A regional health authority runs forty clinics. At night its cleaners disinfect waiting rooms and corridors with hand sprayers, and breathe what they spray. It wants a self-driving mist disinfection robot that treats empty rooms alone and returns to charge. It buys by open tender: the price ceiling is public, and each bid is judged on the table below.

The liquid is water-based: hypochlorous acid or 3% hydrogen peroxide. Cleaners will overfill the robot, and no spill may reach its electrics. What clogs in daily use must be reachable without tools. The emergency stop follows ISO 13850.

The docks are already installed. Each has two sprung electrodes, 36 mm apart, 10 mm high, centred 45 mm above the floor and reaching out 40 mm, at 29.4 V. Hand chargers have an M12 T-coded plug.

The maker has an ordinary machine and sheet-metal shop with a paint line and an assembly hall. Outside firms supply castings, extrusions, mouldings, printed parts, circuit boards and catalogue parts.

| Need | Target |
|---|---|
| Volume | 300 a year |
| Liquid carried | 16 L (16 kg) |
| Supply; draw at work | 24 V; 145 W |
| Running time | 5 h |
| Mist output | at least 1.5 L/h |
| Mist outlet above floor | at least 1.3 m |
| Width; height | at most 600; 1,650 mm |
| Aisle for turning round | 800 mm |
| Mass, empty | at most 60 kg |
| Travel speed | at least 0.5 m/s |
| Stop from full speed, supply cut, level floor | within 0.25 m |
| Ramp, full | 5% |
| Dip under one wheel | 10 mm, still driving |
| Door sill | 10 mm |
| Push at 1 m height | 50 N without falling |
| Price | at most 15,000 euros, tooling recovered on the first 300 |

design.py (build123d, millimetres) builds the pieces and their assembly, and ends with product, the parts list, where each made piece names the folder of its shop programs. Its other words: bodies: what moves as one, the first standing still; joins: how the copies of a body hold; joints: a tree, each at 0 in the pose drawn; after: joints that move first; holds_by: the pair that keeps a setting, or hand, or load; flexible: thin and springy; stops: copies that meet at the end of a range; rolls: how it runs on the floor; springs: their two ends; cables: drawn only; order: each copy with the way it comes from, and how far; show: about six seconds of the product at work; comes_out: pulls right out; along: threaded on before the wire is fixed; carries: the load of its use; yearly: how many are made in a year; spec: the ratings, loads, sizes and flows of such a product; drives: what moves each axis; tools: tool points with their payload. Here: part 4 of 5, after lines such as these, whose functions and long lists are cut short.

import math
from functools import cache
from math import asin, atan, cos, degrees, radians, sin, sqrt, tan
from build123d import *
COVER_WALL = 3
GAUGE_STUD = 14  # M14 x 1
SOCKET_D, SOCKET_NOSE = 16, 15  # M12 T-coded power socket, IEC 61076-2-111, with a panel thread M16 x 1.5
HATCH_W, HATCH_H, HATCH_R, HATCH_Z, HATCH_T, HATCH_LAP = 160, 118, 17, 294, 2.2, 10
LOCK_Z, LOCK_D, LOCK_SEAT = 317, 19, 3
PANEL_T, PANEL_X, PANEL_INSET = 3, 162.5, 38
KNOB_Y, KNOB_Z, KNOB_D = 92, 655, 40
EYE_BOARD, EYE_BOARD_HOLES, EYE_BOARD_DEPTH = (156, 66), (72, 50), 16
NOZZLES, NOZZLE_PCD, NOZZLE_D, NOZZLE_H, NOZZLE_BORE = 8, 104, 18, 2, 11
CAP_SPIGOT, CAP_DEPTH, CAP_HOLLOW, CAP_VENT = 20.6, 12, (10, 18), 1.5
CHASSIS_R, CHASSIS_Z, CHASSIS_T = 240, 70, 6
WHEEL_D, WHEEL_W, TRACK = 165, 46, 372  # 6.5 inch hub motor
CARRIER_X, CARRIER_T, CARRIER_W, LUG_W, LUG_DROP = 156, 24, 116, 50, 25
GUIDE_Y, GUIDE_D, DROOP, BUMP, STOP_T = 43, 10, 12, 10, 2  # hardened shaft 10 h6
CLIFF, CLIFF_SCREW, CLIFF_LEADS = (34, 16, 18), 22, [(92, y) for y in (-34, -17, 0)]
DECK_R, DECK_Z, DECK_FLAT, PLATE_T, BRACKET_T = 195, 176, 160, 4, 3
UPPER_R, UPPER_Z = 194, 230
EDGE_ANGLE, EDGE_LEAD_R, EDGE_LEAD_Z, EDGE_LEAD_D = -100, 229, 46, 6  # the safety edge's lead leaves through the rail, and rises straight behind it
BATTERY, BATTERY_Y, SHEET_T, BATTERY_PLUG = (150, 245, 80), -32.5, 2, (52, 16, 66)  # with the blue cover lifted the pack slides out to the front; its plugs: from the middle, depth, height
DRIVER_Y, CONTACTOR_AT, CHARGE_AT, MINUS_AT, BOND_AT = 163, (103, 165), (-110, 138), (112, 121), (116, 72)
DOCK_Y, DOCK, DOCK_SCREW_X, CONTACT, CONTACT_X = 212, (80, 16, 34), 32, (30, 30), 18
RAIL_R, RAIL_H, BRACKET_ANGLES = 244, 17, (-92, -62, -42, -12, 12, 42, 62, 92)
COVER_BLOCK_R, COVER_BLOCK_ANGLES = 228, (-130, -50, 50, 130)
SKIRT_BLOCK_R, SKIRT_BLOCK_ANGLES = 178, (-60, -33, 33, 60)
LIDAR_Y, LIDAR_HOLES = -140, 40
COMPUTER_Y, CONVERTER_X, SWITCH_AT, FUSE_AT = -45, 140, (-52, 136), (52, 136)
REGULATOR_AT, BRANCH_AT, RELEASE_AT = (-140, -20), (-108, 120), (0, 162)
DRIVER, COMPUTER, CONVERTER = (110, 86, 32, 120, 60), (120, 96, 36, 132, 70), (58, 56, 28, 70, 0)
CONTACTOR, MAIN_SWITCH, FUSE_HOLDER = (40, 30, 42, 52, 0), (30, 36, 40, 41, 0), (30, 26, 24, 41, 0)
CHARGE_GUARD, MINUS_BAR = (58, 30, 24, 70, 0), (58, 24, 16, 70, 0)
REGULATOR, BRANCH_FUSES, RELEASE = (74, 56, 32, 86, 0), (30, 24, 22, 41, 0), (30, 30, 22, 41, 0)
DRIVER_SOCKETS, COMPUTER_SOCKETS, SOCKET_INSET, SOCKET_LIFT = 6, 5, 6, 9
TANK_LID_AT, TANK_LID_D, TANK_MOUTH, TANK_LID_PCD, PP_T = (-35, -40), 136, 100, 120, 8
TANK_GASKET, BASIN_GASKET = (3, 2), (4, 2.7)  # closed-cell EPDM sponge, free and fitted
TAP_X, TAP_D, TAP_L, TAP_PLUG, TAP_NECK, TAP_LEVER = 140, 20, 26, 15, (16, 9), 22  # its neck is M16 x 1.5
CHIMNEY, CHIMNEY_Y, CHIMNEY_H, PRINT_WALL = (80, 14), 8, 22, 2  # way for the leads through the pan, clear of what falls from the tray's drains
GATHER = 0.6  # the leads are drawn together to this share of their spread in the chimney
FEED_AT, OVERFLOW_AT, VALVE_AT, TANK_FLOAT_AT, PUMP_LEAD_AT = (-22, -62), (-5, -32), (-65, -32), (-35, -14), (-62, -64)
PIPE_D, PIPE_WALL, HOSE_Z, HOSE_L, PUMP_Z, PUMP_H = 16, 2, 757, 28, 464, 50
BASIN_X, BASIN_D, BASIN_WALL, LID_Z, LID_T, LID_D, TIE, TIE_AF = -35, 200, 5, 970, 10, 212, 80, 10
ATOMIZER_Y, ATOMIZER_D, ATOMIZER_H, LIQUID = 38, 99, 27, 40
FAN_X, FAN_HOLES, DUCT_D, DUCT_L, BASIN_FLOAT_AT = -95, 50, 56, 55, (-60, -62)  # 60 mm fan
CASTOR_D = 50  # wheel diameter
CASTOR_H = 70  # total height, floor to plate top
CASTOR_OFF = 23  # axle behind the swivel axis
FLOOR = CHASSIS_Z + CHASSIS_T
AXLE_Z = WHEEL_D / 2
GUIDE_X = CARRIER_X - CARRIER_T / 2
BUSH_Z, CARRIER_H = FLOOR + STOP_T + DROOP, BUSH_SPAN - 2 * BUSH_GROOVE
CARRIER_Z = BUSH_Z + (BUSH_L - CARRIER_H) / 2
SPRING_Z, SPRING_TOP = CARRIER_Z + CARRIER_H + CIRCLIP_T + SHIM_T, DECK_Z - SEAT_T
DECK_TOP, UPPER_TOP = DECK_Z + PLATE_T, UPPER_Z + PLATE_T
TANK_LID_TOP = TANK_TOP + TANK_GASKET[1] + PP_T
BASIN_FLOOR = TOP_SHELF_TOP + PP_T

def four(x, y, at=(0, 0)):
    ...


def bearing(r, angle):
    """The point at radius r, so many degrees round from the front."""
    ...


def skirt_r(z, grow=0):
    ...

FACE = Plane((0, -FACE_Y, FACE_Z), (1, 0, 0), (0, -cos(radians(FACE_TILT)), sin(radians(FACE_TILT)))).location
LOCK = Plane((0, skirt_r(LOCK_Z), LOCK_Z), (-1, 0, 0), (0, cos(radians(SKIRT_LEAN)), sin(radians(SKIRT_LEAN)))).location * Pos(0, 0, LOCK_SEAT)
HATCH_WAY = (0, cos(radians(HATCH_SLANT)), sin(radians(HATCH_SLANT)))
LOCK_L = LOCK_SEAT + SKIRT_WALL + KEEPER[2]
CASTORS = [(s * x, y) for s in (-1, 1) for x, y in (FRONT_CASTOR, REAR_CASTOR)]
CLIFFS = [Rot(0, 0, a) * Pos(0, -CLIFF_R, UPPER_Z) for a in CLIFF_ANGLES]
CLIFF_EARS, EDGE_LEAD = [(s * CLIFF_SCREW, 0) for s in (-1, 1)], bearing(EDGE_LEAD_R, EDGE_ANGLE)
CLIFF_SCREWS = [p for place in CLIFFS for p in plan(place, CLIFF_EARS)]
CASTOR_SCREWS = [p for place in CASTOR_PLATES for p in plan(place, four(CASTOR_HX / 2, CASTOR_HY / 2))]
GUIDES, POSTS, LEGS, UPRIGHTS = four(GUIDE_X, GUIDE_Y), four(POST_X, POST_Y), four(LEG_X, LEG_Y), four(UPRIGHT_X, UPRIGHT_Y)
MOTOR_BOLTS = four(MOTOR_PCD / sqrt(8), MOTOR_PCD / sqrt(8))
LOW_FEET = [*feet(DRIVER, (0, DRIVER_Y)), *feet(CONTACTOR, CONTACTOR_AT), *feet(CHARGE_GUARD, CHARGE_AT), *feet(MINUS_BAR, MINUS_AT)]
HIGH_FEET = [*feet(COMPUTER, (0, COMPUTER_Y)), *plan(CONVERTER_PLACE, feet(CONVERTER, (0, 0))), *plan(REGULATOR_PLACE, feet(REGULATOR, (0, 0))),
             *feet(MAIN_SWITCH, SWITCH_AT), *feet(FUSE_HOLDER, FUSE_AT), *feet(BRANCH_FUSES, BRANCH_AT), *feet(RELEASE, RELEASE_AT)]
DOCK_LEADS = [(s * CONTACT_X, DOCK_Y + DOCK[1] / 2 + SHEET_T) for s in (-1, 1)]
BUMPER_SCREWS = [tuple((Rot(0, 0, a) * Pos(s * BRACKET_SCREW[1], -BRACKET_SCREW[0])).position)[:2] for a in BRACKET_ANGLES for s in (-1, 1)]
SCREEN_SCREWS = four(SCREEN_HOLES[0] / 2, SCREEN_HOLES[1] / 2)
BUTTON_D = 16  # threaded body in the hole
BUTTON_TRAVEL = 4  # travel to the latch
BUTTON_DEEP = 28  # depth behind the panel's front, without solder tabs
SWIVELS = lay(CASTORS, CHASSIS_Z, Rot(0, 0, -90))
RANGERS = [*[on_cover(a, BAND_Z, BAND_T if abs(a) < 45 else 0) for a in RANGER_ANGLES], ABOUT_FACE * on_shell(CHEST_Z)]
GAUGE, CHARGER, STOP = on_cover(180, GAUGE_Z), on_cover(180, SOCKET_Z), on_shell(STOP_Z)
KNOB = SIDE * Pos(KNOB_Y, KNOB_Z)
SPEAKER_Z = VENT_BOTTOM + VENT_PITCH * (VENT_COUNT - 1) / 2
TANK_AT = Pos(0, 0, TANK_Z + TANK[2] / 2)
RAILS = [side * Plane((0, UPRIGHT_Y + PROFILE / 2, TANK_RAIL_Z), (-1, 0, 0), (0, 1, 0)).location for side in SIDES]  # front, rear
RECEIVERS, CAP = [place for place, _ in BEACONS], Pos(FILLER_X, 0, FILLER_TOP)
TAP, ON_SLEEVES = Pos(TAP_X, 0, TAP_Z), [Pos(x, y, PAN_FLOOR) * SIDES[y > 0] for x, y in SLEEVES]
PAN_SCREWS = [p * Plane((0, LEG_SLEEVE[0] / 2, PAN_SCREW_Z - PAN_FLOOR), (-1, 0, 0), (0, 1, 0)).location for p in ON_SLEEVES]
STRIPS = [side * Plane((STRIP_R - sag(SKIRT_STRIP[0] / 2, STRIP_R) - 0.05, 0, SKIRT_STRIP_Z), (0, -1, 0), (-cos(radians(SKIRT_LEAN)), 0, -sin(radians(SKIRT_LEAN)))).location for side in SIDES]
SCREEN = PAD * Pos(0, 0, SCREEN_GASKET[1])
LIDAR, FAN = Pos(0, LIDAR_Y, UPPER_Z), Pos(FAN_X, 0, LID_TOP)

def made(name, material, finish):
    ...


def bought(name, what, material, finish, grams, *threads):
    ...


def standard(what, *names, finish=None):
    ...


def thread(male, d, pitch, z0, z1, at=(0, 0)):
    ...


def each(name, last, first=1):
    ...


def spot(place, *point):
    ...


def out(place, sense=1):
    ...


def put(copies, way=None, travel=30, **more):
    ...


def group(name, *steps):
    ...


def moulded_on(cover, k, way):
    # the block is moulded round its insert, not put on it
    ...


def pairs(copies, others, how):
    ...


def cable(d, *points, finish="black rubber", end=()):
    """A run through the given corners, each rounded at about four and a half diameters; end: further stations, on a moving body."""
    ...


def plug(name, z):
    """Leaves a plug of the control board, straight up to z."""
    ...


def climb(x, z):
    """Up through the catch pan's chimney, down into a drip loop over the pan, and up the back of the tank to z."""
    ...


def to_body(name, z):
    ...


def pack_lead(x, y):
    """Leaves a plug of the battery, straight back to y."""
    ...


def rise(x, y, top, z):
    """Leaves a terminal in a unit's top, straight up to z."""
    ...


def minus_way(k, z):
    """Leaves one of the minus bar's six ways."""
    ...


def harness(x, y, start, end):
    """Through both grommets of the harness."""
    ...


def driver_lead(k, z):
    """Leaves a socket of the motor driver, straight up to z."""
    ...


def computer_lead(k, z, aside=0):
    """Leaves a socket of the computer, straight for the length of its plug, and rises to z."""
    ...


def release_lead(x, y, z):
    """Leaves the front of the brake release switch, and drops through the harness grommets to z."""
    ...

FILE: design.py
def into_axle(side, s, lift):
    """Stations on a wheel carrier: the lead hangs down to it, and turns into the motor's axle."""
    x, bend = CARRIER_X - CARRIER_T, 18
    return [[f"{side} carrier", at, way] for at, way in (([s * (x - bend + lift), 0, AXLE_Z + bend], [0, 0, -1]), ([s * x, 0, AXLE_Z + lift], [s, 0, 0]), ([s * (CARRIER_X - 4), 0, AXLE_Z + lift], [s, 0, 0]))]


def cliff_lead(k, x):
    return [spot(CLIFFS[k], x, y, CLIFF_LEAD_Z - UPPER_Z) for y in (CLIFF[1] / 2, CLIFF[1] / 2 + 16)]


def floor_lead(name, k, z):
    """From a plug, over to its grommet, and down under the upper plate."""
    return *plug(name, z), (*CLIFF_LEADS[k], z), (*CLIFF_LEADS[k], CLIFF_LEAD_Z)


def receiver_lead(k, x):
    return spot(RECEIVERS[k], x, 0, -COVER_WALL - 6), spot(RECEIVERS[k], x, 0, -19)


def ranger_lead(k, x):
    return spot(RANGERS[k], x, 10, -15), spot(RANGERS[k], x, 32, -15)


ABOVE, BELOW = (0, 0, 1), (0, 0, -1)
ACROSS = ((-1, 0, 0), (1, 0, 0))
WHITE, BLUE, SILVER, BLACK = "#f4f1ec paint", "#5f7fa8 paint", "#b9b7b2 paint", "black paint"
IVORY, NATURAL, ALUMINIUM = "#f4f1ec plastic", "#e8e6dc plastic", "aluminium"
MOTOR = "brushless hub motor 6.5 inch, 24 V 5 N m 180 rpm, Hall sensors, 4096-count encoder and spring-applied brake, 5 N m holding and 4 N m running"
CASTOR = "swivel castor, top plate 60 x 60, 50 x 20 rubber, 40 kg"
SCANNER = "2D lidar 5 V 2 W, 18 m, with brushless spindle motor"
BLOWER = "axial fan 60 x 60 x 25 with brushless motor, 24 V 6 W, 8000 rpm, 60 m3/h, 200 Pa"
BUTTON = "emergency stop button 16 mm, 30 mm head, twist release, 2 NC"
SPEAKER, SPEAKER_PARTS = "small loudspeaker 50 x 16, 8 ohm, 1 W", ("gasket", "cone", "basket", "terminals")
CAM_LOCK = "cam lock 19 x 8 with key"
DRAIN_TAP = "quarter-turn plug valve, bore 8, with a panel neck M16 x 1.5 and tails for hose 10"
POT = "potentiometer 24 mm, 10 k, D shaft 6"
TABLET = "touchscreen 9 inch, 12 V 6 W"
METER = "battery gauge 24 V 0.1 W, lit, with a fused lead"
SLOT_NUT = ("stainless slot nut M4, slot 6, with spring ball", "stainless steel 304", "stainless steel", 2, thread(False, 4, 0.7, 0, -3.9))
CONVERTER_TOP, REGULATOR_TOP, BRANCH_TOP, RELEASE_TOP = (UPPER_TOP + box[2] for box in (CONVERTER, REGULATOR, BRANCH_FUSES, RELEASE))
CONTACTOR_TOP, CHARGE_TOP, MINUS_TOP = (FLOOR + box[2] for box in (CONTACTOR, CHARGE_GUARD, MINUS_BAR))
CLIMB_Y, CLIFF_LEAD_Z, PLUG_ROOM, RED = 152, UPPER_Z - 14, 46, "red plastic"

product = {
    "name": "Mist disinfection robot",
    "yearly": 300,
    "pieces": {
        **made("Chassis plate", "mild steel S235", BLACK), **made("Deck", "mild steel S235", BLACK), **made("Upper plate", "mild steel S235", BLACK),
        **made("Wheel carrier", "aluminium 6061-T6", ALUMINIUM), **made("Guide post", "hardened shaft steel", "ground steel"), **made("Spring seat", "acetal (POM)", "black plastic"),
        **made("Deck post", "free-cutting steel 11SMnPb30", "zinc steel"), **made("Slot post", "free-cutting steel 11SMnPb30", "blackened steel"),
        **made("Spring", "spring steel", "blackened steel"), **made("Stop washer", "rubber EPDM", "black rubber"),
        **made("Battery stop", "mild steel S235", "zinc steel"), **made("Battery strap", "mild steel S235", "zinc steel"), **made("Battery pad", "foam", "black rubber"),
        **made("Dock block", "acetal (POM)", "black plastic"), **made("Dock contact", "copper", "nickel"),
        **made("Bumper rail", "mild steel S235", BLACK), **made("Bumper bracket", "mild steel S235", BLACK),
        **made("Base cover", "ABS", BLUE), **made("Cover block", "ABS", NATURAL), **made("Front band", "ABS", SILVER), **made("Rear band", "ABS", SILVER),
        **made("Slot liner", "ABS", "black plastic"), **made("Front skirt", "ABS", WHITE), **made("Rear skirt", "ABS", WHITE), **made("Hatch", "ABS", WHITE),

        **made("Skirt block", "ABS", NATURAL), **made("Skirt lug", "ABS", NATURAL), **made("Skirt strip", "ABS", "#e6e4e2 plastic"),
        **made("Waist trim", "ABS", "#8a8884 plastic"), **made("Control board", "FR4", "green"), **made("Eye board", "FR4", "green"),
        **made("Leg", "aluminium 6063-T6", ALUMINIUM), **made("Upright", "aluminium 6063-T6", ALUMINIUM), **made("Tie post", "aluminium 6061-T6", ALUMINIUM),
        **made("Tank shelf", "mild steel S235", BLACK), **made("Basin shelf", "stainless steel 304", "stainless steel"),
        **made("Panel bracket", "aluminium 5052-H32", ALUMINIUM), **made("Tank clamp", "aluminium 5052-H32", ALUMINIUM), **made("Clamp pad", "foam", "black rubber"),
        **made("Tank rail", "mild steel S235", BLACK), **made("Filler neck", "HDPE", "black plastic"), **made("Tank flange", "HDPE", NATURAL), **made("Tap bracket", "aluminium 5052-H32", ALUMINIUM),
        **made("Drip tray", "PP", "grey plastic"), **made("Tank", "HDPE", NATURAL), **made("Filler pipe", "HDPE", "black plastic"), **made("Filler cap", "PP", "white plastic"),
        **made("Tank gasket", "foam", "black rubber"), **made("Tank lid", "PP", NATURAL), **made("Riser", "PP", NATURAL), **made("Return pipe", "PP", NATURAL),
        **made("Basin floor", "PP", NATURAL), **made("Basin wall", "PP", NATURAL), **made("Standpipe", "PP", NATURAL), **made("Basin gasket", "foam", "black rubber"),
        **made("Basin lid", "PP", NATURAL), **made("Air duct", "PP", NATURAL), **made("Splash plate", "PP", NATURAL), **made("Mast socket", "PP", NATURAL),
        **made("Front shell", "ABS", WHITE), **made("Rear shell", "ABS", WHITE), **made("Shell block", "ABS", NATURAL),
        **made("Left panel", "ABS", "#e6e4e2 plastic"), **made("Right panel", "ABS", "#e6e4e2 plastic"), **made("Sill", "ABS", WHITE),
        **made("Face surround", "ABS", "#566fa6 paint"), **made("Face lens", "acrylic", "#0a0c46 plastic"), **made("Eye", "acrylic", "#dfe9ff plastic"),
        **made("Mast", "PVC", IVORY), **made("Mast foot", "PVC", "grey plastic"), **made("Mast collar", "PA12", WHITE), **made("Head funnel", "ASA", IVORY), **made("Head cap", "ASA", IVORY),
        **made("Nozzle", "PVC", "#d8404a plastic"), **made("Lock keeper", "PA12", NATURAL),
        **made("Overflow pipe", "HDPE", "black plastic"), **made("Catch pan", "ABS", "grey plastic"), **made("Pan sleeve", "PVC", "grey plastic"),
        **made("Pan chimney", "PA12", "grey paint"), **made("Pan sump", "PA12", "grey paint"), **made("Pan spout", "PA12", "grey paint"), **made("Downpipe", "PVC", "black plastic"),
        **made("Seam strip", "PA12", NATURAL), **made("Screen gasket", "foam", "black rubber"), **made("Filler seal", "rubber EPDM", "black rubber"),
        **bought("Hub motor stator", MOTOR, "steel", "steel", 1000, *[thread(False, 6, 1, 0, 13, p) for p in MOTOR_BOLTS]),
        **bought("Hub motor wheel", MOTOR, "aluminium, with a solid rubber tyre", "black rubber", 1200), **bought("Hub motor brake", MOTOR, "steel", "blackened steel", 450),
        **bought("Castor plate", CASTOR, "zinc steel", "zinc steel", 86), **bought("Castor fork", CASTOR, "zinc steel", "zinc steel", 93), **bought("Castor wheel", CASTOR, "rubber", "grey", 33),
        **bought("Guide bush", "linear ball bush 10 x 19 x 55, long, 588 N", "bearing steel", "ground steel", 62),
        **bought("Bush circlip", "external circlip DIN 471 19 x 1.2", "spring steel", "blackened steel", 1.2), **bought("Spring shim", "shim washer DIN 988 19 x 26 x 1", "steel", "steel", 1.9),
        **bought("Cliff sensor", "infrared laser time-of-flight distance sensor 5 V 0.35 W, beam 2 degrees, 0.2 to 8 m, 100 readings a second, serial bus", "PC", "black plastic", 8),
        **bought("Brake release switch", "rotary changeover switch 30 V 5 A, 2 poles, 2 latching positions", "PA6", "#e0b020 plastic", 35),
        **bought("Regulator", "DC-DC buck-boost converter 18-36 V to 24 V 6 A, common minus, undervoltage cut-off at 22 V", "aluminium", ALUMINIUM, 240),
        **bought("Branch fuse block", "covered fuse block, 2 ways, with fuses of 5 A and 7.5 A", "PA6", "black plastic", 25),
        **bought("Rim seal", "closed-cell EPDM sponge cord 4, 1345 long", "foam", "black rubber", 8),
        **bought("Socket dust cap", "rubber dust cap for an M12 socket", "rubber", "black rubber", 1.5), **bought("Panel pull", "pull knob 10 x 10, tapped M4", "stainless steel 304", "stainless steel", 4, thread(False, 4, 0.7, 0, 7)),
        **bought("Lead grommet", "push-in grommet for a hole of 9, cable 4", "rubber", "black rubber", 0.5),
        **bought("Harness grommet", "rubber grommet for a 44 mm hole, 44 x 36, 4 mm panel", "rubber", "black rubber", 5),
        **bought("Charge guard", "ideal-diode charging module 60 V 15 A, with a 10 A fuse and a sense terminal", "aluminium", BLACK, 60), **bought("Minus bar", "covered busbar, 6 ways, 100 A", "PA6", "black plastic", 70),
        **bought("Ring terminal", "ring terminal M4 for 1.5 mm2", "copper", "nickel", 0.7),
        **bought("Battery", "lithium battery pack 24 V 38 Ah with protection circuit (BMS), thermistor and keyed plugs", "ABS", "#2a5fb0 plastic", 8150),
        **bought("Motor driver", "two-channel brushless motor driver 24 V, 15 A a channel, with soft start and a high-side brake output", "aluminium", BLACK, 420),
        **bought("Contactor", "DC contactor 24 V 40 A, coil 2 W", "PA6", "black plastic", 110),
        **bought("Computer", "fanless navigation computer 12 V 15 W with inertial unit, radio and audio amplifier", "aluminium", "grey paint", 650),
        **bought("Converter", "DC-DC converter 24 V to 12 V 5 A, undervoltage cut-off at 22 V", "aluminium", ALUMINIUM, 160),
        **bought("Main switch", "battery main switch 48 V 50 A", "PA6", "red plastic", 80), **bought("Fuse holder", "covered fuse holder, 2 ways, with fuses of 30 A and 3 A", "PA6", "black plastic", 35),
        **bought("Lidar base", SCANNER, "ABS", "black plastic", 120, *[thread(False, 3, 0.5, 0, -7, p) for p in four(LIDAR_HOLES / 2, LIDAR_HOLES / 2)]),
        **bought("Lidar head", SCANNER, "ABS", "black plastic", 70),
        **bought("Safety edge", "pressure-sensitive safety edge 30 x 35, 960 long, 24 V, tripping within 5 mm", "rubber EPDM", "black rubber", 700),
        **bought("Ranger", "ultrasonic distance sensor 5 V, two transducers, serial bus", "aluminium", "#6d6d72 paint", 10),
        **bought("Ranger sleeve", "twin grommet for an ultrasonic ranger", "rubber", "black rubber", 3),
        **bought("Dock receiver", "infrared dock receiver 5 V, serial bus", "PC", "black plastic", 1),
        **bought("Gauge nut", "panel nut M14 x 1", "PA6", "black plastic", 1, thread(False, GAUGE_STUD, 1, 0, 4)),
        **bought("Battery gauge", METER, "ABS", "black plastic", 15, thread(True, GAUGE_STUD, 1, -1, -10)), **bought("Gauge display", METER, "glass", "#3fe68c plastic", 2),
        **bought("Charging socket", "M12 T-coded power socket for a panel, 4 poles, 63 V 12 A", "brass", "nickel", 18, thread(True, SOCKET_D, 1.5, 0, -12)),
        **bought("Socket nut", "thin panel nut M16x1.5, hexagon 19, 2.8 thick, brass", "brass", "nickel", 3, thread(False, SOCKET_D, 1.5, 0, 2.8)),
        **bought("Lock barrel", CAM_LOCK, "zinc die-cast", "chrome", 12, thread(True, LOCK_D, 1, 0, 0.2 - LOCK_L)),
        **bought("Lock plug", CAM_LOCK, "zinc die-cast", "black plastic", 14, thread(False, 4, 0.7, -LOCK_L - 2, 0)),
        **bought("Lock nut", "lock nut M19 x 1", "zinc steel", "zinc steel", 3, thread(False, LOCK_D, 1, 0, 2.5)),
        **bought("Lock cam", "straight cam 35, square hole", "zinc steel", "zinc steel", 10),
        **bought("Stop button body", BUTTON, "PA6", "black plastic", 5, thread(True, BUTTON_D, 1, -9.5, -0.5)), **bought("Stop button head", BUTTON, "PA6", "#a8231c plastic", 6),
        **bought("Stop button nut", BUTTON, "PA6", "grey plastic", 1.5, thread(False, BUTTON_D, 1, -5.9, -2)), **bought("Stop button contacts", BUTTON, "PA6", "grey plastic", 5),
        **bought("Touchscreen", TABLET, "ABS", "black plastic", 620, *[thread(False, 3, 0.5, 0, 4.5, p) for p in SCREEN_SCREWS]),
        **bought("Screen glass", TABLET, "glass", "#c4d8f5 plastic", 58),
        **bought("Speaker basket", SPEAKER, "zinc steel", "zinc steel", 35.7), **bought("Speaker gasket", SPEAKER, "grey board", "grey", 0.38),
        "Speaker cone": {"bought": SPEAKER, "material": "paper or polyester film", "finish": "black", "grams": 0.5, "flexible": True},
        **bought("Speaker terminals", SPEAKER, "epoxy board with solder pads", "green", 0.097),
        **bought("Mist potentiometer", POT, "zinc steel", "zinc steel", 14, thread(True, 9.5, 0.75, 0, 6.5)), **bought("Potentiometer shaft", POT, "aluminium", ALUMINIUM, 2),
        **bought("Potentiometer nut", "panel nut M9.5 x 0.75", "zinc steel", "zinc steel", 1, thread(False, 9.5, 0.75, 0, 2)),
        **bought("Mist knob", "push-on control knob 40, D bore 6", "ABS", "#d9d7d2 plastic", 10),
        **bought("Pump", "submersible brushless pump 24 V 5 W, 2 L/min, with open intake slots", "PP", "black plastic", 90),
        **bought("Tank float switch", "float switch, two points, stem 250, 24 V, with seal washer", "PP", NATURAL, 29, thread(True, 8, 1.25, 0, 16)),
        **bought("Basin float switch", "float switch, two points, stem 130, 24 V, with seal washer", "PP", NATURAL, 22, thread(True, 8, 1.25, 0, 16)),
        **bought("Float nut", "plastic nut M8", "PP", NATURAL, 0.5, thread(False, 8, 1.25, 0, 4)),
        **bought("Atomizer", "ultrasonic atomizer 24 V 70 W, four discs, 2 L/h, with dry and thermal cut-out and base seal", "stainless steel 316", "stainless steel", 620, thread(True, PIPE_D, 1.5, 0, -22)),
        **bought("Atomizer nut", "plastic lock nut M16 x 1.5", "PA6", "grey plastic", 2, thread(False, PIPE_D, 1.5, 0, 6)),
        **bought("Drain valve", "solenoid valve 24 V 3 W, open without current, M12 with face seal, to hose 16", "PP", "white plastic", 60, thread(True, 12, 1.75, 0, PP_T - 0.5)),
        **bought("Tank outlet", "spin-weld tank outlet 18, with a tail for hose 10", "HDPE", "black plastic", 4),
        **bought("Drain hose", "hose 10 x 2, 77 long", "silicone", "#dcdcd6 plastic", 7), **bought("Drain clip", "ear hose clamp 15", "stainless steel 304", "stainless steel", 1.3),
        **bought("Drain tap body", DRAIN_TAP, "PP", "white plastic", 9, {**thread(True, TAP_NECK[0], 1.5, 0, 0), "from": [-TAP_L / 2, 0, 0], "to": [-TAP_L / 2 - TAP_NECK[1], 0, 0]}),
        **bought("Drain tap plug", DRAIN_TAP, "PP", "blue plastic", 3), **bought("Tap nut", "plastic lock nut M16 x 1.5, 5 thick", "PA6", "grey plastic", 1.5, thread(False, TAP_NECK[0], 1.5, 0, 5)),
        **bought("Drain cap", "push-on end cap for a tail of 10", "silicone", "#dcdcd6 plastic", 1), **bought("Filler strainer", "basket strainer 17 x 80, mesh 0.3", "PP", "white plastic", 3),
        **bought("Worm clip", "worm-drive hose clamp 21, band 5", "stainless steel 304", "stainless steel", 5), **bought("Filler worm clip", "worm-drive hose clamp 30, band 5", "stainless steel 304", "stainless steel", 6),
        **bought("Hose", "hose 16 x 2, 28 long", "silicone", "#dcdcd6 plastic", 4), **bought("Hose clip", "ear hose clamp 21", "stainless steel 304", "stainless steel", 2),
        **bought("Filler hose", "hose 25 x 2, 28 long", "silicone", "#dcdcd6 plastic", 6), **bought("Filler clip", "ear hose clamp 30", "stainless steel 304", "stainless steel", 3),
        **bought("Tank insert", "headed blind insert M4, knurled and barbed, heat-set", "stainless steel 316", "stainless steel", 2, thread(False, 4, 0.7, TANK_GASKET[1], -8)),
        **bought("Rail spacer", "aluminium round spacer M4 x 10, plain, outside 8", "aluminium", ALUMINIUM, 1),
        **bought("Blower frame", BLOWER, "PBT", "black plastic", 45), **bought("Blower rotor", BLOWER, "PBT", "black plastic", 20),
        **bought("Blower guard", "finger guard for a fan 60", "ABS", "black plastic", 6), **bought("Air filter", "push-on fan filter 60, with a washable mat", "PP", "black plastic", 7),
        **bought("Splash spacer", "round spacer M4 x 20, bore 4.3, outside 8", "PP", NATURAL, 0.7),
        **bought("Sill nut", "blind rivet nut M4, flat head, sheet 0.5-3, stainless", "stainless steel 304", "stainless steel", 1.4, thread(False, 4, 0.7, -5.5, -10)),
        **bought("Slot nut", *SLOT_NUT), **bought("Rail nut", *SLOT_NUT), **bought("Pan nut", *SLOT_NUT),
        **bought("Castor washer", "ribbed lock washer M6, 10 x 0.7", "spring steel", "zinc steel", 0.3), **standard("ISO7089 M4", "Pan washer", finish="stainless steel"),
        # Screws in metal threads are set with a medium threadlocker; the blower's, which pass through the basin's lid, in silicone sealant.
        **standard("ORING 94x3", "Mast O-ring"), **standard("ORING 16x2.5", "Cap O-ring"), **standard("GLAND M12", "Pump lead gland"),
        **standard("STANDOFF M3x10", "Board standoff"), **standard("CLINCH M4", "Bracket nut"),
        **standard("INSERT M4x8", "Cover insert", "Skirt insert", "Shell insert"),
        **standard("ISO4762 M6x8", "Castor screw"), **standard("ISO4762 M6x12", "Slot post screw"), **standard("ISO4762 M6x16", "Deck post screw"), **standard("ISO4762 M6x35", "Motor bolt"),
        **standard("ISO7380 M4x16", "Sill screw", finish="stainless steel"), **standard("ISO7380 M4x35", "Splash screw", finish="stainless steel"),
        **standard("ISO4762 M5x8", "Strap screw", "Stop screw"), **standard("ISO4762 M5x12", "Tie foot screw", finish="stainless steel"), **standard("ISO4762 M5x20", "Basin lid screw", finish="stainless steel"),
        **standard("ISO4762 M5x16", "Guide foot screw", "Leg foot screw"), **standard("ISO4762 M5x16", "Upright foot screw", "Upright head screw", finish="stainless steel"),
        **standard("ISO10642 M5x16", "Leg head screw", finish="stainless steel"), **standard("ISO7380 M5x12", "Guide head screw"),
        **standard("ISO4762 M4x16", "Tank lid screw", finish="stainless steel"), **standard("ISO4762 M4x20", "Shell screw", "Rail screw", finish="stainless steel"), **standard("ISO4762 M4x40", "Blower screw", finish="stainless steel"),
        **standard("ISO7380 M4x6", "Chassis unit screw", "Upper unit screw", "Cam screw", "Bonding screw"), **standard("ISO7380 M4x10", "Skirt screw", "Bumper screw"),
        **standard("ISO7380 M4x8", "Lug screw"), **standard("ISO7380 M4x8", "Liner screw", "Panel screw", finish="blackened steel"),
        **standard("ISO7380 M4x12", "Contact screw", "Cover screw"), **standard("ISO7380 M4x16", "Dock screw"),
        **standard("ISO7380 M4x8", "Pan screw", "Pull screw", "Tap bracket screw", "Bracket screw", "Clamp screw", finish="stainless steel"),
        **standard("ISO7045 M3x5", "Cliff sensor screw"), **standard("ISO7045 M3x8", "Board screw", "Lidar screw"), **standard("ISO7045 M3x8", "Screen screw", finish="stainless steel"),
        **standard("TAPPING 2.9x9.5", "Eye board screw"), **standard("TAPPING 2.9x9.5", "Gauge screw", finish="blackened steel"),
    },
    "bodies": {
        "chassis": ["Chassis plate-1"],
        **{f"{side} carrier": [f"Wheel carrier-{k}", f"Hub motor stator-{k}", f"Hub motor brake-{k}", *each("Motor bolt", 4 * k, 4 * k - 3), *each("Guide bush", 2 * k, 2 * k - 1),
                               *each("Bush circlip", 4 * k, 4 * k - 3), *each("Spring shim", 2 * k, 2 * k - 1)] for k, side in ((1, "right"), (2, "left"))},
        "right wheel": ["Hub motor wheel-1"], "left wheel": ["Hub motor wheel-2"],
        **{f"castor fork {k}": [f"Castor fork-{k}"] for k in (1, 2, 3, 4)}, **{f"castor wheel {k}": [f"Castor wheel-{k}"] for k in (1, 2, 3, 4)},
        "lidar head": ["Lidar head-1"], "blower rotor": ["Blower rotor-1"], "stop button": ["Stop button head-1"],
        "hatch": ["Hatch-1", "Lock barrel-1", "Lock nut-1"], "hatch key": ["Lock plug-1", "Lock cam-1", "Cam screw-1"], "mist knob": ["Potentiometer shaft-1", "Mist knob-1"],
        "filler cap": ["Filler cap-1", "Cap O-ring-1"], "drain tap": ["Drain tap plug-1"],
    },
    "joins": [
        *pairs(each("Stop washer", 4), each("Guide post", 4), "press"),
        *pairs(each("Board standoff", 4), "Upper plate-1", "press"), *pairs(each("Bracket nut", 6), [f"Panel bracket-{k}" for k in (1, 1, 1, 2, 2, 2)], "press"),  # self-clinching
        *pairs(each("Lead grommet", 6), 3 * ["Chassis plate-1"] + 3 * ["Upper plate-1"], "press"), *pairs(each("Harness grommet", 2), ["Deck-1", "Upper plate-1"], "press"),
        *pairs(each("Battery pad", 2), each("Battery stop", 2), "glue"), *pairs(each("Clamp pad", 6), [*each("Tank clamp", 2), *[f"Tank rail-{k}" for k in (1, 1, 2, 2)]], "glue"),  # self-adhesive
        *pairs(each("Bumper bracket", len(BRACKET_ANGLES)), "Bumper rail-1", "weld"),  # MIG
        ["Safety edge-1", "Bumper rail-1", "glue"], *pairs([*each("Cover block", 4), "Front band-1", "Rear band-1", *each("Dock receiver", 3)], "Base cover-1", "glue"),
        *[join for cover, n in (("Cover", 4), ("Skirt", 4), ("Shell", 8)) for join in pairs(each(f"{cover} block", n), each(f"{cover} insert", n), "overmould")],
        *pairs(each("Ranger sleeve", 5), "Base cover-1", "press"), ["Ranger sleeve-6", "Front shell-1", "press"], *pairs(each("Ranger", 6), each("Ranger sleeve", 6), "press"),
        # The blocks are bonded in their covers with epoxy on a jig that holds them by their inserts; their screws have 0.5 of play and more all round.
        *pairs([*each("Skirt block", 4), *each("Skirt strip", 2), "Waist trim-1"], "Front skirt-1", "glue"),
        *pairs([*each("Skirt lug", 4), "Waist trim-2", "Lock keeper-1"], "Rear skirt-1", "glue"), ["Seam strip-1", "Rear shell-1", "glue"],
        *pairs([*each("Pan sleeve", 4), "Pan chimney-1", "Pan sump-1", "Pan spout-1"], "Catch pan-1", "glue"), *pairs(each("Downpipe", 2), ["Pan sump-1", "Pan spout-1"], "glue"),  # sealing adhesive
        ["Rim seal-1", "Base cover-1", "glue"], ["Screen gasket-1", "Touchscreen-1", "glue"], ["Filler seal-1", "Filler pipe-1", "press"], ["Socket dust cap-1", "Charging socket-1", "press"],
        ["Tank outlet-1", "Tank-1", "weld"],  # spin weld
        *pairs(["Filler neck-1", "Overflow pipe-1", "Tank flange-1"], "Tank-1", "weld"), *pairs(["Riser-1", *each("Return pipe", 2)], "Tank lid-1", "weld"),  # hot-gas welds, as are those of the basin
        *pairs(["Basin wall-1", *each("Standpipe", 2)], "Basin floor-1", "weld"), *pairs(["Air duct-1", "Mast socket-1"], "Basin lid-1", "weld"),
        *pairs(each("Tank insert", 6), "Tank flange-1", "press"),  # melted in hot, and held by their barbs
        *pairs(each("Hose clip", 5), [*each("Hose", 4), "Hose-4"], "crimp"), ["Filler clip-1", "Filler hose-1", "crimp"], *pairs(each("Drain clip", 2), "Drain hose-1", "crimp"),
        *pairs(each("Worm clip", 3), each("Hose", 3), "clamp"), ["Filler worm clip-1", "Filler hose-1", "clamp"], ["Drain cap-1", "Drain tap body-1", "press"], ["Air filter-1", "Blower guard-1", "press"],
        ["Filler strainer-1", "Filler pipe-1", "rests"],
        *pairs(2 * each("Hose", 4), ["Riser-1", *each("Return pipe", 2), "Pump-1", *each("Standpipe", 2), "Drain valve-1", "Riser-1"], "press"),  # squeezed on by the clips
        *pairs(["Filler neck-1", "Filler pipe-1"], "Filler hose-1", "press"), *pairs(["Tank outlet-1", "Drain tap body-1"], "Drain hose-1", "press"),  # squeezed on by the clips
        *pairs([*each("Shell block", 4), "Face surround-1"], "Front shell-1", "glue"), *pairs(each("Shell block", 8, 5), "Rear shell-1", "glue"),
        *pairs(["Face lens-1", *each("Eye", 2)], "Face surround-1", "glue"), ["Gauge display-1", "Battery gauge-1", "glue"], ["Screen glass-1", "Touchscreen-1", "glue"],
        *[join for name, how in (("Speaker gasket", "glue"), ("Sill nut", "crimp")) for join in pairs(each(name, 2), ["Right panel-1", "Left panel-1"], how)], ["Mist knob-1", "Potentiometer shaft-1", "press"],
        *pairs(each("Mast O-ring", 2), "Mast socket-1", "press"),  # friction of the O-rings; the mast pulls out by hand
        *pairs(["Mast collar-1", "Mast foot-1", "Head funnel-1"], "Mast-1", "glue"), ["Head cap-1", "Head funnel-1", "glue"], *pairs(each("Nozzle", NOZZLES), "Head cap-1", "glue"),
    ],
    "joints": [
        *[j for s, side in ((-1, "right"), (1, "left")) for j in (
            {"name": f"{side} suspension", "type": "slide", "on": "chassis", "moves": f"{side} carrier", "at": [s * GUIDE_X, 0, CARRIER_Z + CARRIER_H / 2], "axis": [0, 0, 1], "range": [-DROOP, BUMP]},
            {"name": f"{side} wheel", "type": "hinge", "on": f"{side} carrier", "moves": f"{side} wheel", "at": [s * TRACK / 2, 0, AXLE_Z], "axis": [1, 0, 0]})],
        *[j for k, p in enumerate(SWIVELS, 1) for j in (
            {"name": f"castor swivel {k}", "type": "hinge", "on": "chassis", "moves": f"castor fork {k}", "at": spot(p), "axis": [0, 0, 1]},
            {"name": f"castor wheel {k}", "type": "hinge", "on": f"castor fork {k}", "moves": f"castor wheel {k}", "at": spot(p, -CASTOR_OFF, 0, CASTOR_D / 2 - CASTOR_H), "axis": [1, 0, 0]})],
        {"name": "lidar", "type": "hinge", "on": "chassis", "moves": "lidar head", "at": spot(LIDAR, 0, 0, -22), "axis": [0, 0, 1]},
        {"name": "blower", "type": "hinge", "on": "chassis", "moves": "blower rotor", "at": spot(FAN, 0, 0, 10), "axis": [0, 0, 1]},
        {"name": "stop button", "type": "slide", "on": "chassis", "moves": "stop button", "at": spot(STOP), "axis": out(STOP, -1), "range": [0, BUTTON_TRAVEL],
         "holds_by": ["Stop button head-1", "Stop button body-1"]},  # it latches inside, and a twist frees it, which is no joint here
        {"name": "hatch", "type": "slide", "on": "chassis", "moves": "hatch", "at": [0, skirt_r(HATCH_Z), HATCH_Z], "axis": list(HATCH_WAY), "range": [0, 90],
         "after": {"hatch key": 90}, "comes_out": True, "holds_by": "hand"},  # shut, it is held by its tongue and the lock's cam
        {"name": "filler cap", "type": "slide", "on": "chassis", "moves": "filler cap", "at": spot(CAP), "axis": [0, 0, 1], "range": [0, CAP_DEPTH - 1],
         "comes_out": True, "holds_by": ["Cap O-ring-1", "Filler pipe-1"]},  # a plug, which sticks in the pipe by its O-ring
        {"name": "hatch key", "type": "hinge", "on": "hatch", "moves": "hatch key", "at": spot(LOCK), "axis": out(LOCK), "range": [0, 90], "holds_by": ["Lock plug-1", "Lock barrel-1"]},
        {"name": "mist knob", "type": "hinge", "on": "chassis", "moves": "mist knob", "at": spot(KNOB), "axis": out(KNOB), "range": [-135, 135], "holds_by": ["Potentiometer shaft-1", "Mist potentiometer-1"]},
        {"name": "drain tap", "type": "hinge", "on": "chassis", "moves": "drain tap", "at": spot(TAP), "axis": [0, 0, 1], "range": [0, 90], "holds_by": ["Drain tap plug-1", "Drain tap body-1"]},
    ],
    "stops": [s for k, side in ((1, "right"), (2, "left")) for s in (
        {"joint": f"{side} suspension", "at": -DROOP, "between": [f"Guide bush-{2 * k}", f"Stop washer-{2 * k}"]},
        {"joint": f"{side} suspension", "at": BUMP, "between": [f"Guide bush-{2 * k}", f"Spring seat-{2 * k}"]})],
    "springs": [{"copy": f"Spring-{k}", "from": ["chassis", [x, y, SPRING_TOP]], "to": ["left carrier" if x > 0 else "right carrier", [x, y, SPRING_Z]]} for k, (x, y) in enumerate(GUIDES, 1)],
    "drives": [
        *[{"joint": f"{side} wheel", "by": [f"Hub motor stator-{k}", f"Hub motor wheel-{k}"], "rated": 5, "peak": 12, "speed": 1080, "brake": True} for k, side in ((1, "right"), (2, "left"))],
        {"joint": "lidar", "by": ["Lidar base-1", "Lidar head-1"], "rated": 0.01, "peak": 0.02, "speed": 3600},
        {"joint": "blower", "by": ["Blower frame-1", "Blower rotor-1"], "rated": 0.005, "peak": 0.01, "speed": 48000},
    ],
    "rolls": {"along": [0, -1, 0], "wheels": [["right wheel", "Hub motor wheel-1"], ["left wheel", "Hub motor wheel-2"], *[[f"castor wheel {k}", f"Castor wheel-{k}"] for k in (1, 2, 3, 4)]]},
    "tools": [{"on": "Tank-1", "at": spot(TANK_AT), "payload_kg": 16}],
    "carries": [{"on": ["Tank-1"], "newtons": 160}],
    # Rails. Battery, 21 to 29.4 V, 30 A: pack, fuse, main switch; it feeds contactor, gauge and branch fuses, and returns by the minus bar, to which the chassis is bonded.
    # Charging, 29.4 V, 8 A: from the dock contacts or the 12 A socket through the charge guard, whose diode leaves both dead while no charger is on.
    # The board reads the charger's voltage there, and so knows when it has docked; a charger's plug ties the socket's third pin to minus, which opens the stop line.
    # Switched battery, 40 A: the contactor; it feeds the motor driver (2 x 5 A, 12 A peak) and, through it and the release switch, both brakes (2 x 4 W).
    # Brake release, 3 A: its own fuse, ahead of the main switch. Turned, the switch feeds the brakes from there, and its second pole opens the stop line.
    # So a stopped or switched-off robot can be pushed; converter and regulator cut off at 22 V, which leaves the pack some hours of brake current.
    # 24 V, 6 A: the regulator, behind 7.5 A, for the control board; a relay there, beside the contactor's coil, feeds the mist outputs (3.5 A, fused at 5).
    # 12 V, 5 A: the converter, behind 5 A, for the computer and, through it, screen, lidar and speakers. 5 V, 1 A: on the control board, for processor, rangers, cliff sensors, dock receivers and knob.
    # The driver runs both hub motors and reads their Hall sensors and encoders by one lead each. It is set to 0.6 m/s, and to 0.1 near obstacles and in reverse.
    # Stop line: one contact of the stop button lies on each side of the contactor's coil. The safety edge, pressed or with a broken lead, opens the same line without the processor.
    # At each start the board checks that the driver is dead before it closes the contactor, which finds a welded contact.
    # The control board switches contactor, atomizer, pump, blower, drain valve and eyes, and reads stop button, safety edge, floats (tank low and full, basin low and high) and knob.
    # Base rangers, chest ranger, dock receivers, and the left, right and rear cliff sensors are six buses behind a multiplexer; if one falls silent, the robot stops.
    # The main leads, down to those of the gauge, are single cores (6 mm2 where 6 across), but for the socket's and the charge plug's; each of the others carries its own return.
    # Ties, and the plugs and slack by which covers come off, are not drawn
    "cables": [
        cable(6, *pack_lead(48, 128), *harness(1, 125, 147, 249), (FUSE_AT[0] - FUSE_HOLDER[0] / 2, 129, 249), finish=RED),  # battery to fuse
        cable(6, (FUSE_AT[0], FUSE_AT[1] - FUSE_HOLDER[1] / 2, 250), (FUSE_AT[0], 97, 250), (SWITCH_AT[0], 97, 250), (SWITCH_AT[0], SWITCH_AT[1] - MAIN_SWITCH[1] / 2, 250), finish=RED),  # fuse to main switch
        cable(6, (SWITCH_AT[0] + MAIN_SWITCH[0] / 2, 126, 262), *harness(-10, 122, 262, 130), (50, 158, 136), *rise(95, 158, CONTACTOR_TOP, 142)[::-1], finish=RED),  # main switch to contactor
        cable(6, *rise(111, 172, CONTACTOR_TOP, 143), *driver_lead(4, 150)[::-1], finish=RED),  # contactor to driver
        cable(6, (SWITCH_AT[0] - MAIN_SWITCH[0] / 2, 126, 248), (BRANCH_AT[0] + BRANCH_FUSES[0] / 2, 126, 248), finish=RED),  # main switch to branch fuses
        cable(4, (BRANCH_AT[0] - 8, BRANCH_AT[1] - BRANCH_FUSES[1] / 2, 248), (-116, 90, 248), (REGULATOR_AT[0], 60, 252), (REGULATOR_AT[0], REGULATOR_AT[1] + REGULATOR[0] / 2, 252), finish=RED),  # branch fuses to regulator
        cable(4, *rise(BRANCH_AT[0] + 8, 112, BRANCH_TOP, 302), (118, 100, 302), *rise(CONVERTER_X + 22, 20, CONVERTER_TOP, 290)[::-1], finish=RED),  # branch fuses to converter
        cable(5, *rise(-118, -15, REGULATOR_TOP, 285), *plug("supply", 285)[::-1]),  # regulator to control board, two cores
        cable(6, *pack_lead(60, 130), *minus_way(3, 142)[::-1]),  # battery to minus bar
        cable(6, *minus_way(4, 156), *driver_lead(3, 156)[::-1]),  # minus bar to driver
        cable(4, *minus_way(0, 114), (50, 116, 114), *harness(5, 113, 124, 292), (74, 36, 294), *rise(CONVERTER_X - 22, 15, CONVERTER_TOP, 294)[::-1]),  # minus bar to converter
        cable(4, *minus_way(1, 122), (45, 125, 122), *harness(-5, 115, 129, 296), (-70, 62, 298), (-72, -36, 294), *rise(-118, -40, REGULATOR_TOP, 292)[::-1]),  # minus bar to regulator
        cable(3, (BOND_AT[0], MINUS_AT[1] - MINUS_BAR[1] / 2, FLOOR + 5), (BOND_AT[0], BOND_AT[1] + 13, FLOOR + 1.8)),  # minus bar to chassis
        cable(4, *rise(*DOCK_LEADS[0], CHASSIS_Z - DOCK[2] + CONTACT[1], 119), *rise(-120, 147, CHARGE_TOP, 137)[::-1], finish=RED),  # dock contacts to charge guard
        cable(4, *rise(*DOCK_LEADS[1], CHASSIS_Z - DOCK[2] + CONTACT[1], 126), (-50, 212, 130), *rise(-130, 147, CHARGE_TOP, 130)[::-1]),
        cable(5, spot(CHARGER, 0, 0, -12), spot(CHARGER, 0, 0, -30), (-70, 208, 110), (CHARGE_AT[0], 185, 90), (CHARGE_AT[0], CHARGE_AT[1] + CHARGE_GUARD[1] / 2, 90)),  # charging socket, with its inhibit core
        cable(5, *rise(-90, 130, CHARGE_TOP, 142), *pack_lead(-BATTERY_PLUG[0], 128)[::-1]),  # charge guard to battery
        cable(3, *plug("charge", 270), *harness(-12, 112, 272, 152), (-60, 140, 152), *rise(-100, 140, CHARGE_TOP, 150)[::-1]),  # charger's voltage and inhibit
        cable(2, spot(GAUGE, -3, 0, -10), spot(GAUGE, -3, 0, -22), (50, 210, 132), *rise(95, 174, CONTACTOR_TOP, 130)[::-1], finish=RED),  # gauge
        cable(2, spot(GAUGE, 3, 0, -10), spot(GAUGE, 3, 0, -26), (60, 206, 124), (130, 184, 126), *minus_way(5, 126)[::-1]),
        cable(6, *driver_lead(0, 124), (-102, 142, 152), (-101, 104, 146), (-98, 78, 131), end=into_axle("right", -1, 0)),  # motors, through the axles
        cable(6, *driver_lead(5, 130), (72, 193, 159), (106, 141, 167), (98, 70, 147), end=into_axle("left", 1, 0)),
        cable(3, *driver_lead(1, 150), *release_lead(0, 135, 150)[::-1]),  # the driver's brake output
        cable(3, *release_lead(-6, 133, 162), (-100, 120, 164), (-102, 70, 152), end=into_axle("right", -1, 5)),  # brakes
        cable(3, *release_lead(6, 133, 162), (104, 116, 166), (108, 70, 150), end=into_axle("left", 1, 5)),
        cable(3, (FUSE_AT[0] - 8, FUSE_AT[1] + FUSE_HOLDER[1] / 2, 250), (FUSE_AT[0] - 8, RELEASE_AT[1], 250), (RELEASE[0] / 2, RELEASE_AT[1], 250), finish=RED),  # 3 A fuse to brake release switch
        cable(3, *rise(-10, 151, RELEASE_TOP, 286), (-30, 110, 288), *plug("release", 280)[::-1]),
        cable(3, *plug("coil", 278), *harness(-5, 106, 283, 125), (40, 140, 117), (75, 143, 127), *rise(111, 158, CONTACTOR_TOP, 135)[::-1]),
        cable(3, *plug("driver", 266), *harness(1, 106, 268, 143), (0, 134, 145), *driver_lead(2, 140)[::-1]),
        cable(3, *plug("rangers", 287), *harness(6, 109, 267, 153), (-72, 114, 164), (-100, 110, 168), (-111, -75, 154), (-185, -96, 144), *ranger_lead(0, -8)[::-1]),
        *[cable(3, *ranger_lead(k, 8), *ranger_lead(k + 1, -8)[::-1]) for k in range(4)],
        cable(3, *plug("dock", 270), *harness(13, 113, 270, 154), (60, 176, 150), (62, 200, 110), *receiver_lead(0, -2)[::-1]),
        *[cable(3, *receiver_lead(k, 2), *receiver_lead(k + 1, -2)[::-1]) for k in range(2)],
        cable(3, *plug("bumper", 276), *harness(-15, 117, 284, 158), (-150, 118, 152), (-200, 95, 125), *rise(*EDGE_LEAD, EDGE_LEAD_Z, 120)[::-1], (*bearing(RAIL_R + BRACKET_T, EDGE_ANGLE), EDGE_LEAD_Z)),
        cable(3, *floor_lead("floor left", 0, 276), (62, -80, CLIFF_LEAD_Z), *cliff_lead(2, -6)[::-1]),  # cliff sensors, above the lidar's plane
        cable(3, *floor_lead("floor right", 1, 268), (-50, -80, CLIFF_LEAD_Z), *cliff_lead(1, 6)[::-1]),
        cable(3, *floor_lead("floor rear", 2, 284), (40, 140, CLIFF_LEAD_Z), *cliff_lead(4, 0)[::-1]),
        *[cable(3, *cliff_lead(k, 6), *cliff_lead(k + 1, -6)[::-1]) for k in (0, 2)],
        cable(4, *computer_lead(4, 280), (78, -42, 284), *rise(CONVERTER_X - 22, -20, CONVERTER_TOP, 282)[::-1]),  # converter to computer
        cable(3, *computer_lead(3, 280), (74, -10, 290), *plug("computer", 290)[::-1]),
        cable(3, computer_lead(2, 0)[0], (0, LIDAR_Y, UPPER_TOP + SOCKET_LIFT), (0, LIDAR_Y, UPPER_Z)),  # lidar
        cable(3, *to_body("fan", 870), (-95, 108, 930), (FAN_X, 108, 992), (FAN_X, 30, 992)),
        cable(3, *to_body("valve", 778), (-56, 14, 778), (-93, 8, 782), (-93, VALVE_AT[1] + 10, 782)),
        cable(4, *to_body("pump", 781), (-50, 70, 781), (-48, -30, 781), (*PUMP_LEAD_AT, 781), (*PUMP_LEAD_AT, 580), (FEED_AT[0] - 16, FEED_AT[1], 550), (FEED_AT[0] - 16, FEED_AT[1], PUMP_Z + PUMP_H)),
        cable(4, *to_body("atomizer", 754), (BASIN_X, ATOMIZER_Y, 754), (BASIN_X, ATOMIZER_Y, BASIN_FLOOR - 22)),
        cable(3, *to_body("tank float", 772), (-6, 20, 772), (*TANK_FLOAT_AT, 772), (*TANK_FLOAT_AT, TANK_LID_TOP + 8)),
        cable(4, *plug("stop", 280), (GATHER * 6, CHIMNEY_Y, 280), *climb(6, 780)[1:], (0, 142, 800), spot(STOP, 0, -6.7, -54), spot(STOP, 0, -6.7, -BUTTON_DEEP - 2)),
        cable(3, *to_body("basin float", 870), (62, 96, 930), (62, 96, 1000), (70, -50, 1000), (0, -74, 1002), *rise(*BASIN_FLOAT_AT, LID_Z + 16, 1002)[::-1]),

        cable(3, *to_body("eyes", 832), (120, CLIMB_Y, 832), (120, -150, 832), (0, -150, 900), spot(FACE, 0, 0, -55), spot(FACE, 0, 0, -EYE_BOARD_DEPTH - 1.6)),
        cable(3, *to_body("chest", 815), (113, CLIMB_Y, 815), (113, -140, 815), spot(RANGERS[5], 0, 7, -48), spot(RANGERS[5], 0, 7, -17)),
        cable(3, *to_body("knob", 633), (137, CLIMB_Y, 633), (137, 122, 633), (137, KNOB_Y, KNOB_Z), (PANEL_X - 11, KNOB_Y, KNOB_Z)),
        cable(5, *computer_lead(1, 282), (GATHER * -12, CHIMNEY_Y, 282), *climb(-12, 900)[1:], spot(SCREEN, 35, -40, -46), spot(SCREEN, 35, -40, -16)),  # screen
        *[cable(3, *computer_lead(0, 285 + 5 * s, 3 * s), (GATHER * s * 50, CHIMNEY_Y - 4, 285 + 5 * s), *climb(s * 50, 580)[1:], (s * 50, CLIMB_Y + 5, 625), (s * 137, CLIMB_Y, 625), (s * 137, 85, 618), (s * 151, 45, SPEAKER_Z - 16), (s * 151, 0, SPEAKER_Z - 16)) for s in (-1, 1)],  # speakers
    ],
    "order": [
        put("Chassis plate-1"),
        *[put([f"Castor plate-{k}", f"Castor fork-{k}", f"Castor wheel-{k}"], BELOW) for k in (1, 2, 3, 4)],
        *[put(f"Castor {part}-{k + 1}", path=[[0, 0, -10], [math.copysign(20, x - CASTORS[k // 4][0]), 0, 0], [0, 0, -60]])
          for k, (x, _) in enumerate(CASTOR_SCREWS) for part in ("washer", "screw")],  # the fork is swung aside for the driver
        group("dock", put("Dock block-1"), put(each("Dock contact", 2), (0, 1, 0)), put(each("Contact screw", 4), (0, 1, 0))), put("@dock", BELOW), put(each("Dock screw", 2), ABOVE),
        put(each("Lead grommet", 3), ABOVE), put("Battery strap-1", ABOVE, 100), put(each("Strap screw", 4), ABOVE),
        *[group(f"stop {k}", put(f"Battery stop-{k}"), put(f"Battery pad-{k}", (0, s, 0))) for k, s in ((1, 1), (2, -1))],
        put("@stop 2", ABOVE), put(["Stop screw-2", "Stop screw-4"], ABOVE), put("Battery-1", (0, -1, 0), 340),  # the main fuse goes in last
        put("@stop 1", (0, -1, 0)), put(["Stop screw-1", "Stop screw-3"], ABOVE),
        put(["Motor driver-1", "Contactor-1", "Charge guard-1", "Minus bar-1"], ABOVE), put(each("Chassis unit screw", len(LOW_FEET)), ABOVE), put("Ring terminal-1", ABOVE), put("Bonding screw-1", ABOVE),
        *[step for k, way in enumerate(ACROSS, 1) for step in (
            group(f"drive {k}", put(f"Wheel carrier-{k}"), put(each("Guide bush", 2 * k, 2 * k - 1), ABOVE, 60), put(each("Bush circlip", 4 * k, 4 * k - 3), in_place="opened"),
                  put([f"Hub motor {part}-{k}" for part in ("stator", "brake", "wheel")], way),
                  put(each("Motor bolt", 4 * k, 4 * k - 3), ACROSS[2 - k], 40),
                  put(each("Guide post", 2 * k, 2 * k - 1), ABOVE, 80), put(each("Stop washer", 2 * k, 2 * k - 1), BELOW)),
            put(f"@drive {k}", ABOVE, 120))],
        put(each("Guide foot screw", 4), BELOW),  # the posts find their places in the bushes before the screws are tightened
        put(each("Deck post", 4), ABOVE), put(each("Deck post screw", 4), BELOW),
        put(each("Spring shim", 4), ABOVE, 70), put(each("Spring", 4), ABOVE, 70), put(each("Spring seat", 4), ABOVE), put("Deck-1", ABOVE), put("Harness grommet-1", ABOVE), put(each("Guide head screw", 4), ABOVE), put(each("Slot post", 4), ABOVE),
        *[moulded_on("Cover", k, ABOVE) for k in (1, 2, 3, 4)],
        group("base cover", put("Base cover-1"),
              *[put(f"@Cover block {k}", (*bearing(-1, a), 0)) for k, a in enumerate(COVER_BLOCK_ANGLES, 1)],
              put("Front band-1", (0, -1, 0)), put("Rear band-1", (0, 1, 0)),
              *[step for k, p in enumerate(RANGERS[:5], 1) for step in (put(f"Ranger sleeve-{k}", out(p)), put(f"Ranger-{k}", out(p, -1)))],
              put(["Battery gauge-1", "Gauge display-1"], out(GAUGE)), put("Gauge nut-1", out(GAUGE, -1)), put(each("Gauge screw", 2), out(GAUGE)),
              *[put(f"Dock receiver-{k}", out(p, -1)) for k, p in enumerate(RECEIVERS, 1)], put("Charging socket-1", out(CHARGER)), put("Socket nut-1", out(CHARGER, -1)), put("Socket dust cap-1", out(CHARGER))),
        put("@base cover", ABOVE, 200), put(each("Cover screw", 4), BELOW),
        group("bumper", put("Bumper rail-1"), put(each("Bumper bracket", len(BRACKET_ANGLES)), ABOVE), put("Safety edge-1", ABOVE, 40)), put("@bumper", BELOW, 80), put(each("Bumper screw", len(BUMPER_SCREWS)), BELOW),
        put("Slot liner-1", ABOVE, 80), put(each("Liner screw", 4), ABOVE), put("Rim seal-1", ABOVE, 80),
        *[moulded_on("Skirt", k, ABOVE) for k in (1, 2, 3, 4)],
        group("waist", put("Upper plate-1"), put(each("Board standoff", 4), BELOW), put(["Harness grommet-2", *each("Lead grommet", 6, 4)], ABOVE), put(["Lidar base-1", "Lidar head-1"], BELOW), put(each("Lidar screw", 4), ABOVE),
              put(each("Cliff sensor", len(CLIFFS)), BELOW), put(each("Cliff sensor screw", len(CLIFF_SCREWS)), BELOW),
              put(["Computer-1", "Converter-1", "Regulator-1", "Main switch-1", "Fuse holder-1", "Branch fuse block-1", "Brake release switch-1"], ABOVE), put(each("Upper unit screw", len(HIGH_FEET)), ABOVE),
              put("Control board-1", ABOVE), put(each("Board screw", 4), ABOVE), put(each("Leg", 4), ABOVE), put(each("Leg foot screw", 4), BELOW),
              group("pan", put("Catch pan-1"), put([*each("Pan sleeve", 4), "Pan chimney-1"], ABOVE), put(["Pan sump-1", "Pan spout-1"], BELOW)),
              put(each("Pan nut", 4), ABOVE, 120), put("@pan", ABOVE, 200), *[put([f"Pan {part}-{k}", f"Pan {part}-{k + 2}"], out(PAN_SCREWS[k - 1])) for part in ("washer", "screw") for k in (1, 2)],
              group("front skirt", put("Front skirt-1"), put("Waist trim-1", ABOVE, 80), *[put(f"Skirt strip-{k}", out(p)) for k, p in enumerate(STRIPS, 1)],
                    *[put(f"@Skirt block {k}", (*bearing(-1, a), 0)) for k, a in enumerate(SKIRT_BLOCK_ANGLES, 1)]),
              put("@front skirt", (0, -1, 0), 220), put(each("Skirt screw", 4), BELOW)),
        put("@waist", ABOVE, 60), put(each("Slot post screw", 4), ABOVE), put(each("Downpipe", 2), BELOW, 240),
        group("frame", put("Tank shelf-1"), put(each("Upright", 4), ABOVE), put(each("Upright foot screw", 4), BELOW), put("Tap bracket-1", BELOW), put(each("Tap bracket screw", 2), BELOW),
              put(["Drain tap body-1", "Drain tap plug-1"], ACROSS[1], 50), put("Tap nut-1", ACROSS[0]), put("Drain cap-1", ACROSS[1]),
              put([f"Slot nut-{k}" for k in (1, 2, 5, 6)], ABOVE, 310), put([f"Slot nut-{k}" for k in (3, 4, 7, 8)], ABOVE, 120), put(each("Rail nut", 4), ABOVE, 150)),
        put("@frame", ABOVE), put(each("Leg head screw", 4), ABOVE), put("Drip tray-1", ABOVE, 360),
        group("tank", put("Tank-1"), put("Tank flange-1", ABOVE), put("Filler neck-1", ABOVE), put("Filler hose-1", ABOVE), put("Filler clip-1", ABOVE), put("Filler worm clip-1", ABOVE),
              put("Tank outlet-1", BELOW), put("Overflow pipe-1", BELOW, 280), put(each("Tank insert", 6), ABOVE), put("Tank gasket-1", ABOVE),
              group("tank lid", put("Tank lid-1"), put(["Riser-1", *each("Return pipe", 2)], BELOW, 40),
                    put("Hose-4", BELOW), put("Hose clip-5", BELOW), put("Hose clip-4", BELOW), put("Pump-1", BELOW), put("Tank float switch-1", BELOW), put("Float nut-1", ABOVE), put("Pump lead gland-1", ABOVE),
                    put(each("Hose", 3), ABOVE), put(each("Hose clip", 3), ABOVE), put(each("Worm clip", 3), ABOVE)),  # a clip is closed only once its pipe is in
              put("@tank lid", ABOVE, 290), put(each("Tank lid screw", 6), ABOVE)),
        put("@tank", ABOVE, 490), put("Drain hose-1", in_place="threaded"), put(each("Drain clip", 2), in_place="opened"),
        *[step for k, rail in enumerate(RAILS, 1) for step in (
            group(f"rail {k}", put(f"Tank rail-{k}"), put(each("Clamp pad", 2 * k + 2, 2 * k + 1), out(rail, -1))),
            put(each("Rail spacer", 2 * k, 2 * k - 1), out(rail)), put(f"@rail {k}", out(rail)), put(each("Rail screw", 2 * k, 2 * k - 1), out(rail)))],
        *[group(f"bracket {k}", put(f"Panel bracket-{k}"), put(each("Bracket nut", 3 * k, 3 * k - 2), ACROSS[2 - k])) for k in (1, 2)],
        group("basin shelf", put("Basin shelf-1"), put(each("Tie post", 4), ABOVE), put(each("Tie foot screw", 4), BELOW), put(each("Tank clamp", 2), BELOW), put(each("Clamp screw", 4), BELOW),
              put(each("Clamp pad", 2), BELOW), put("@bracket 1", ABOVE), put("@bracket 2", ABOVE), put(each("Bracket screw", 4), ABOVE)),
        put("@basin shelf", ABOVE, 340), put(each("Upright head screw", 4), ABOVE),
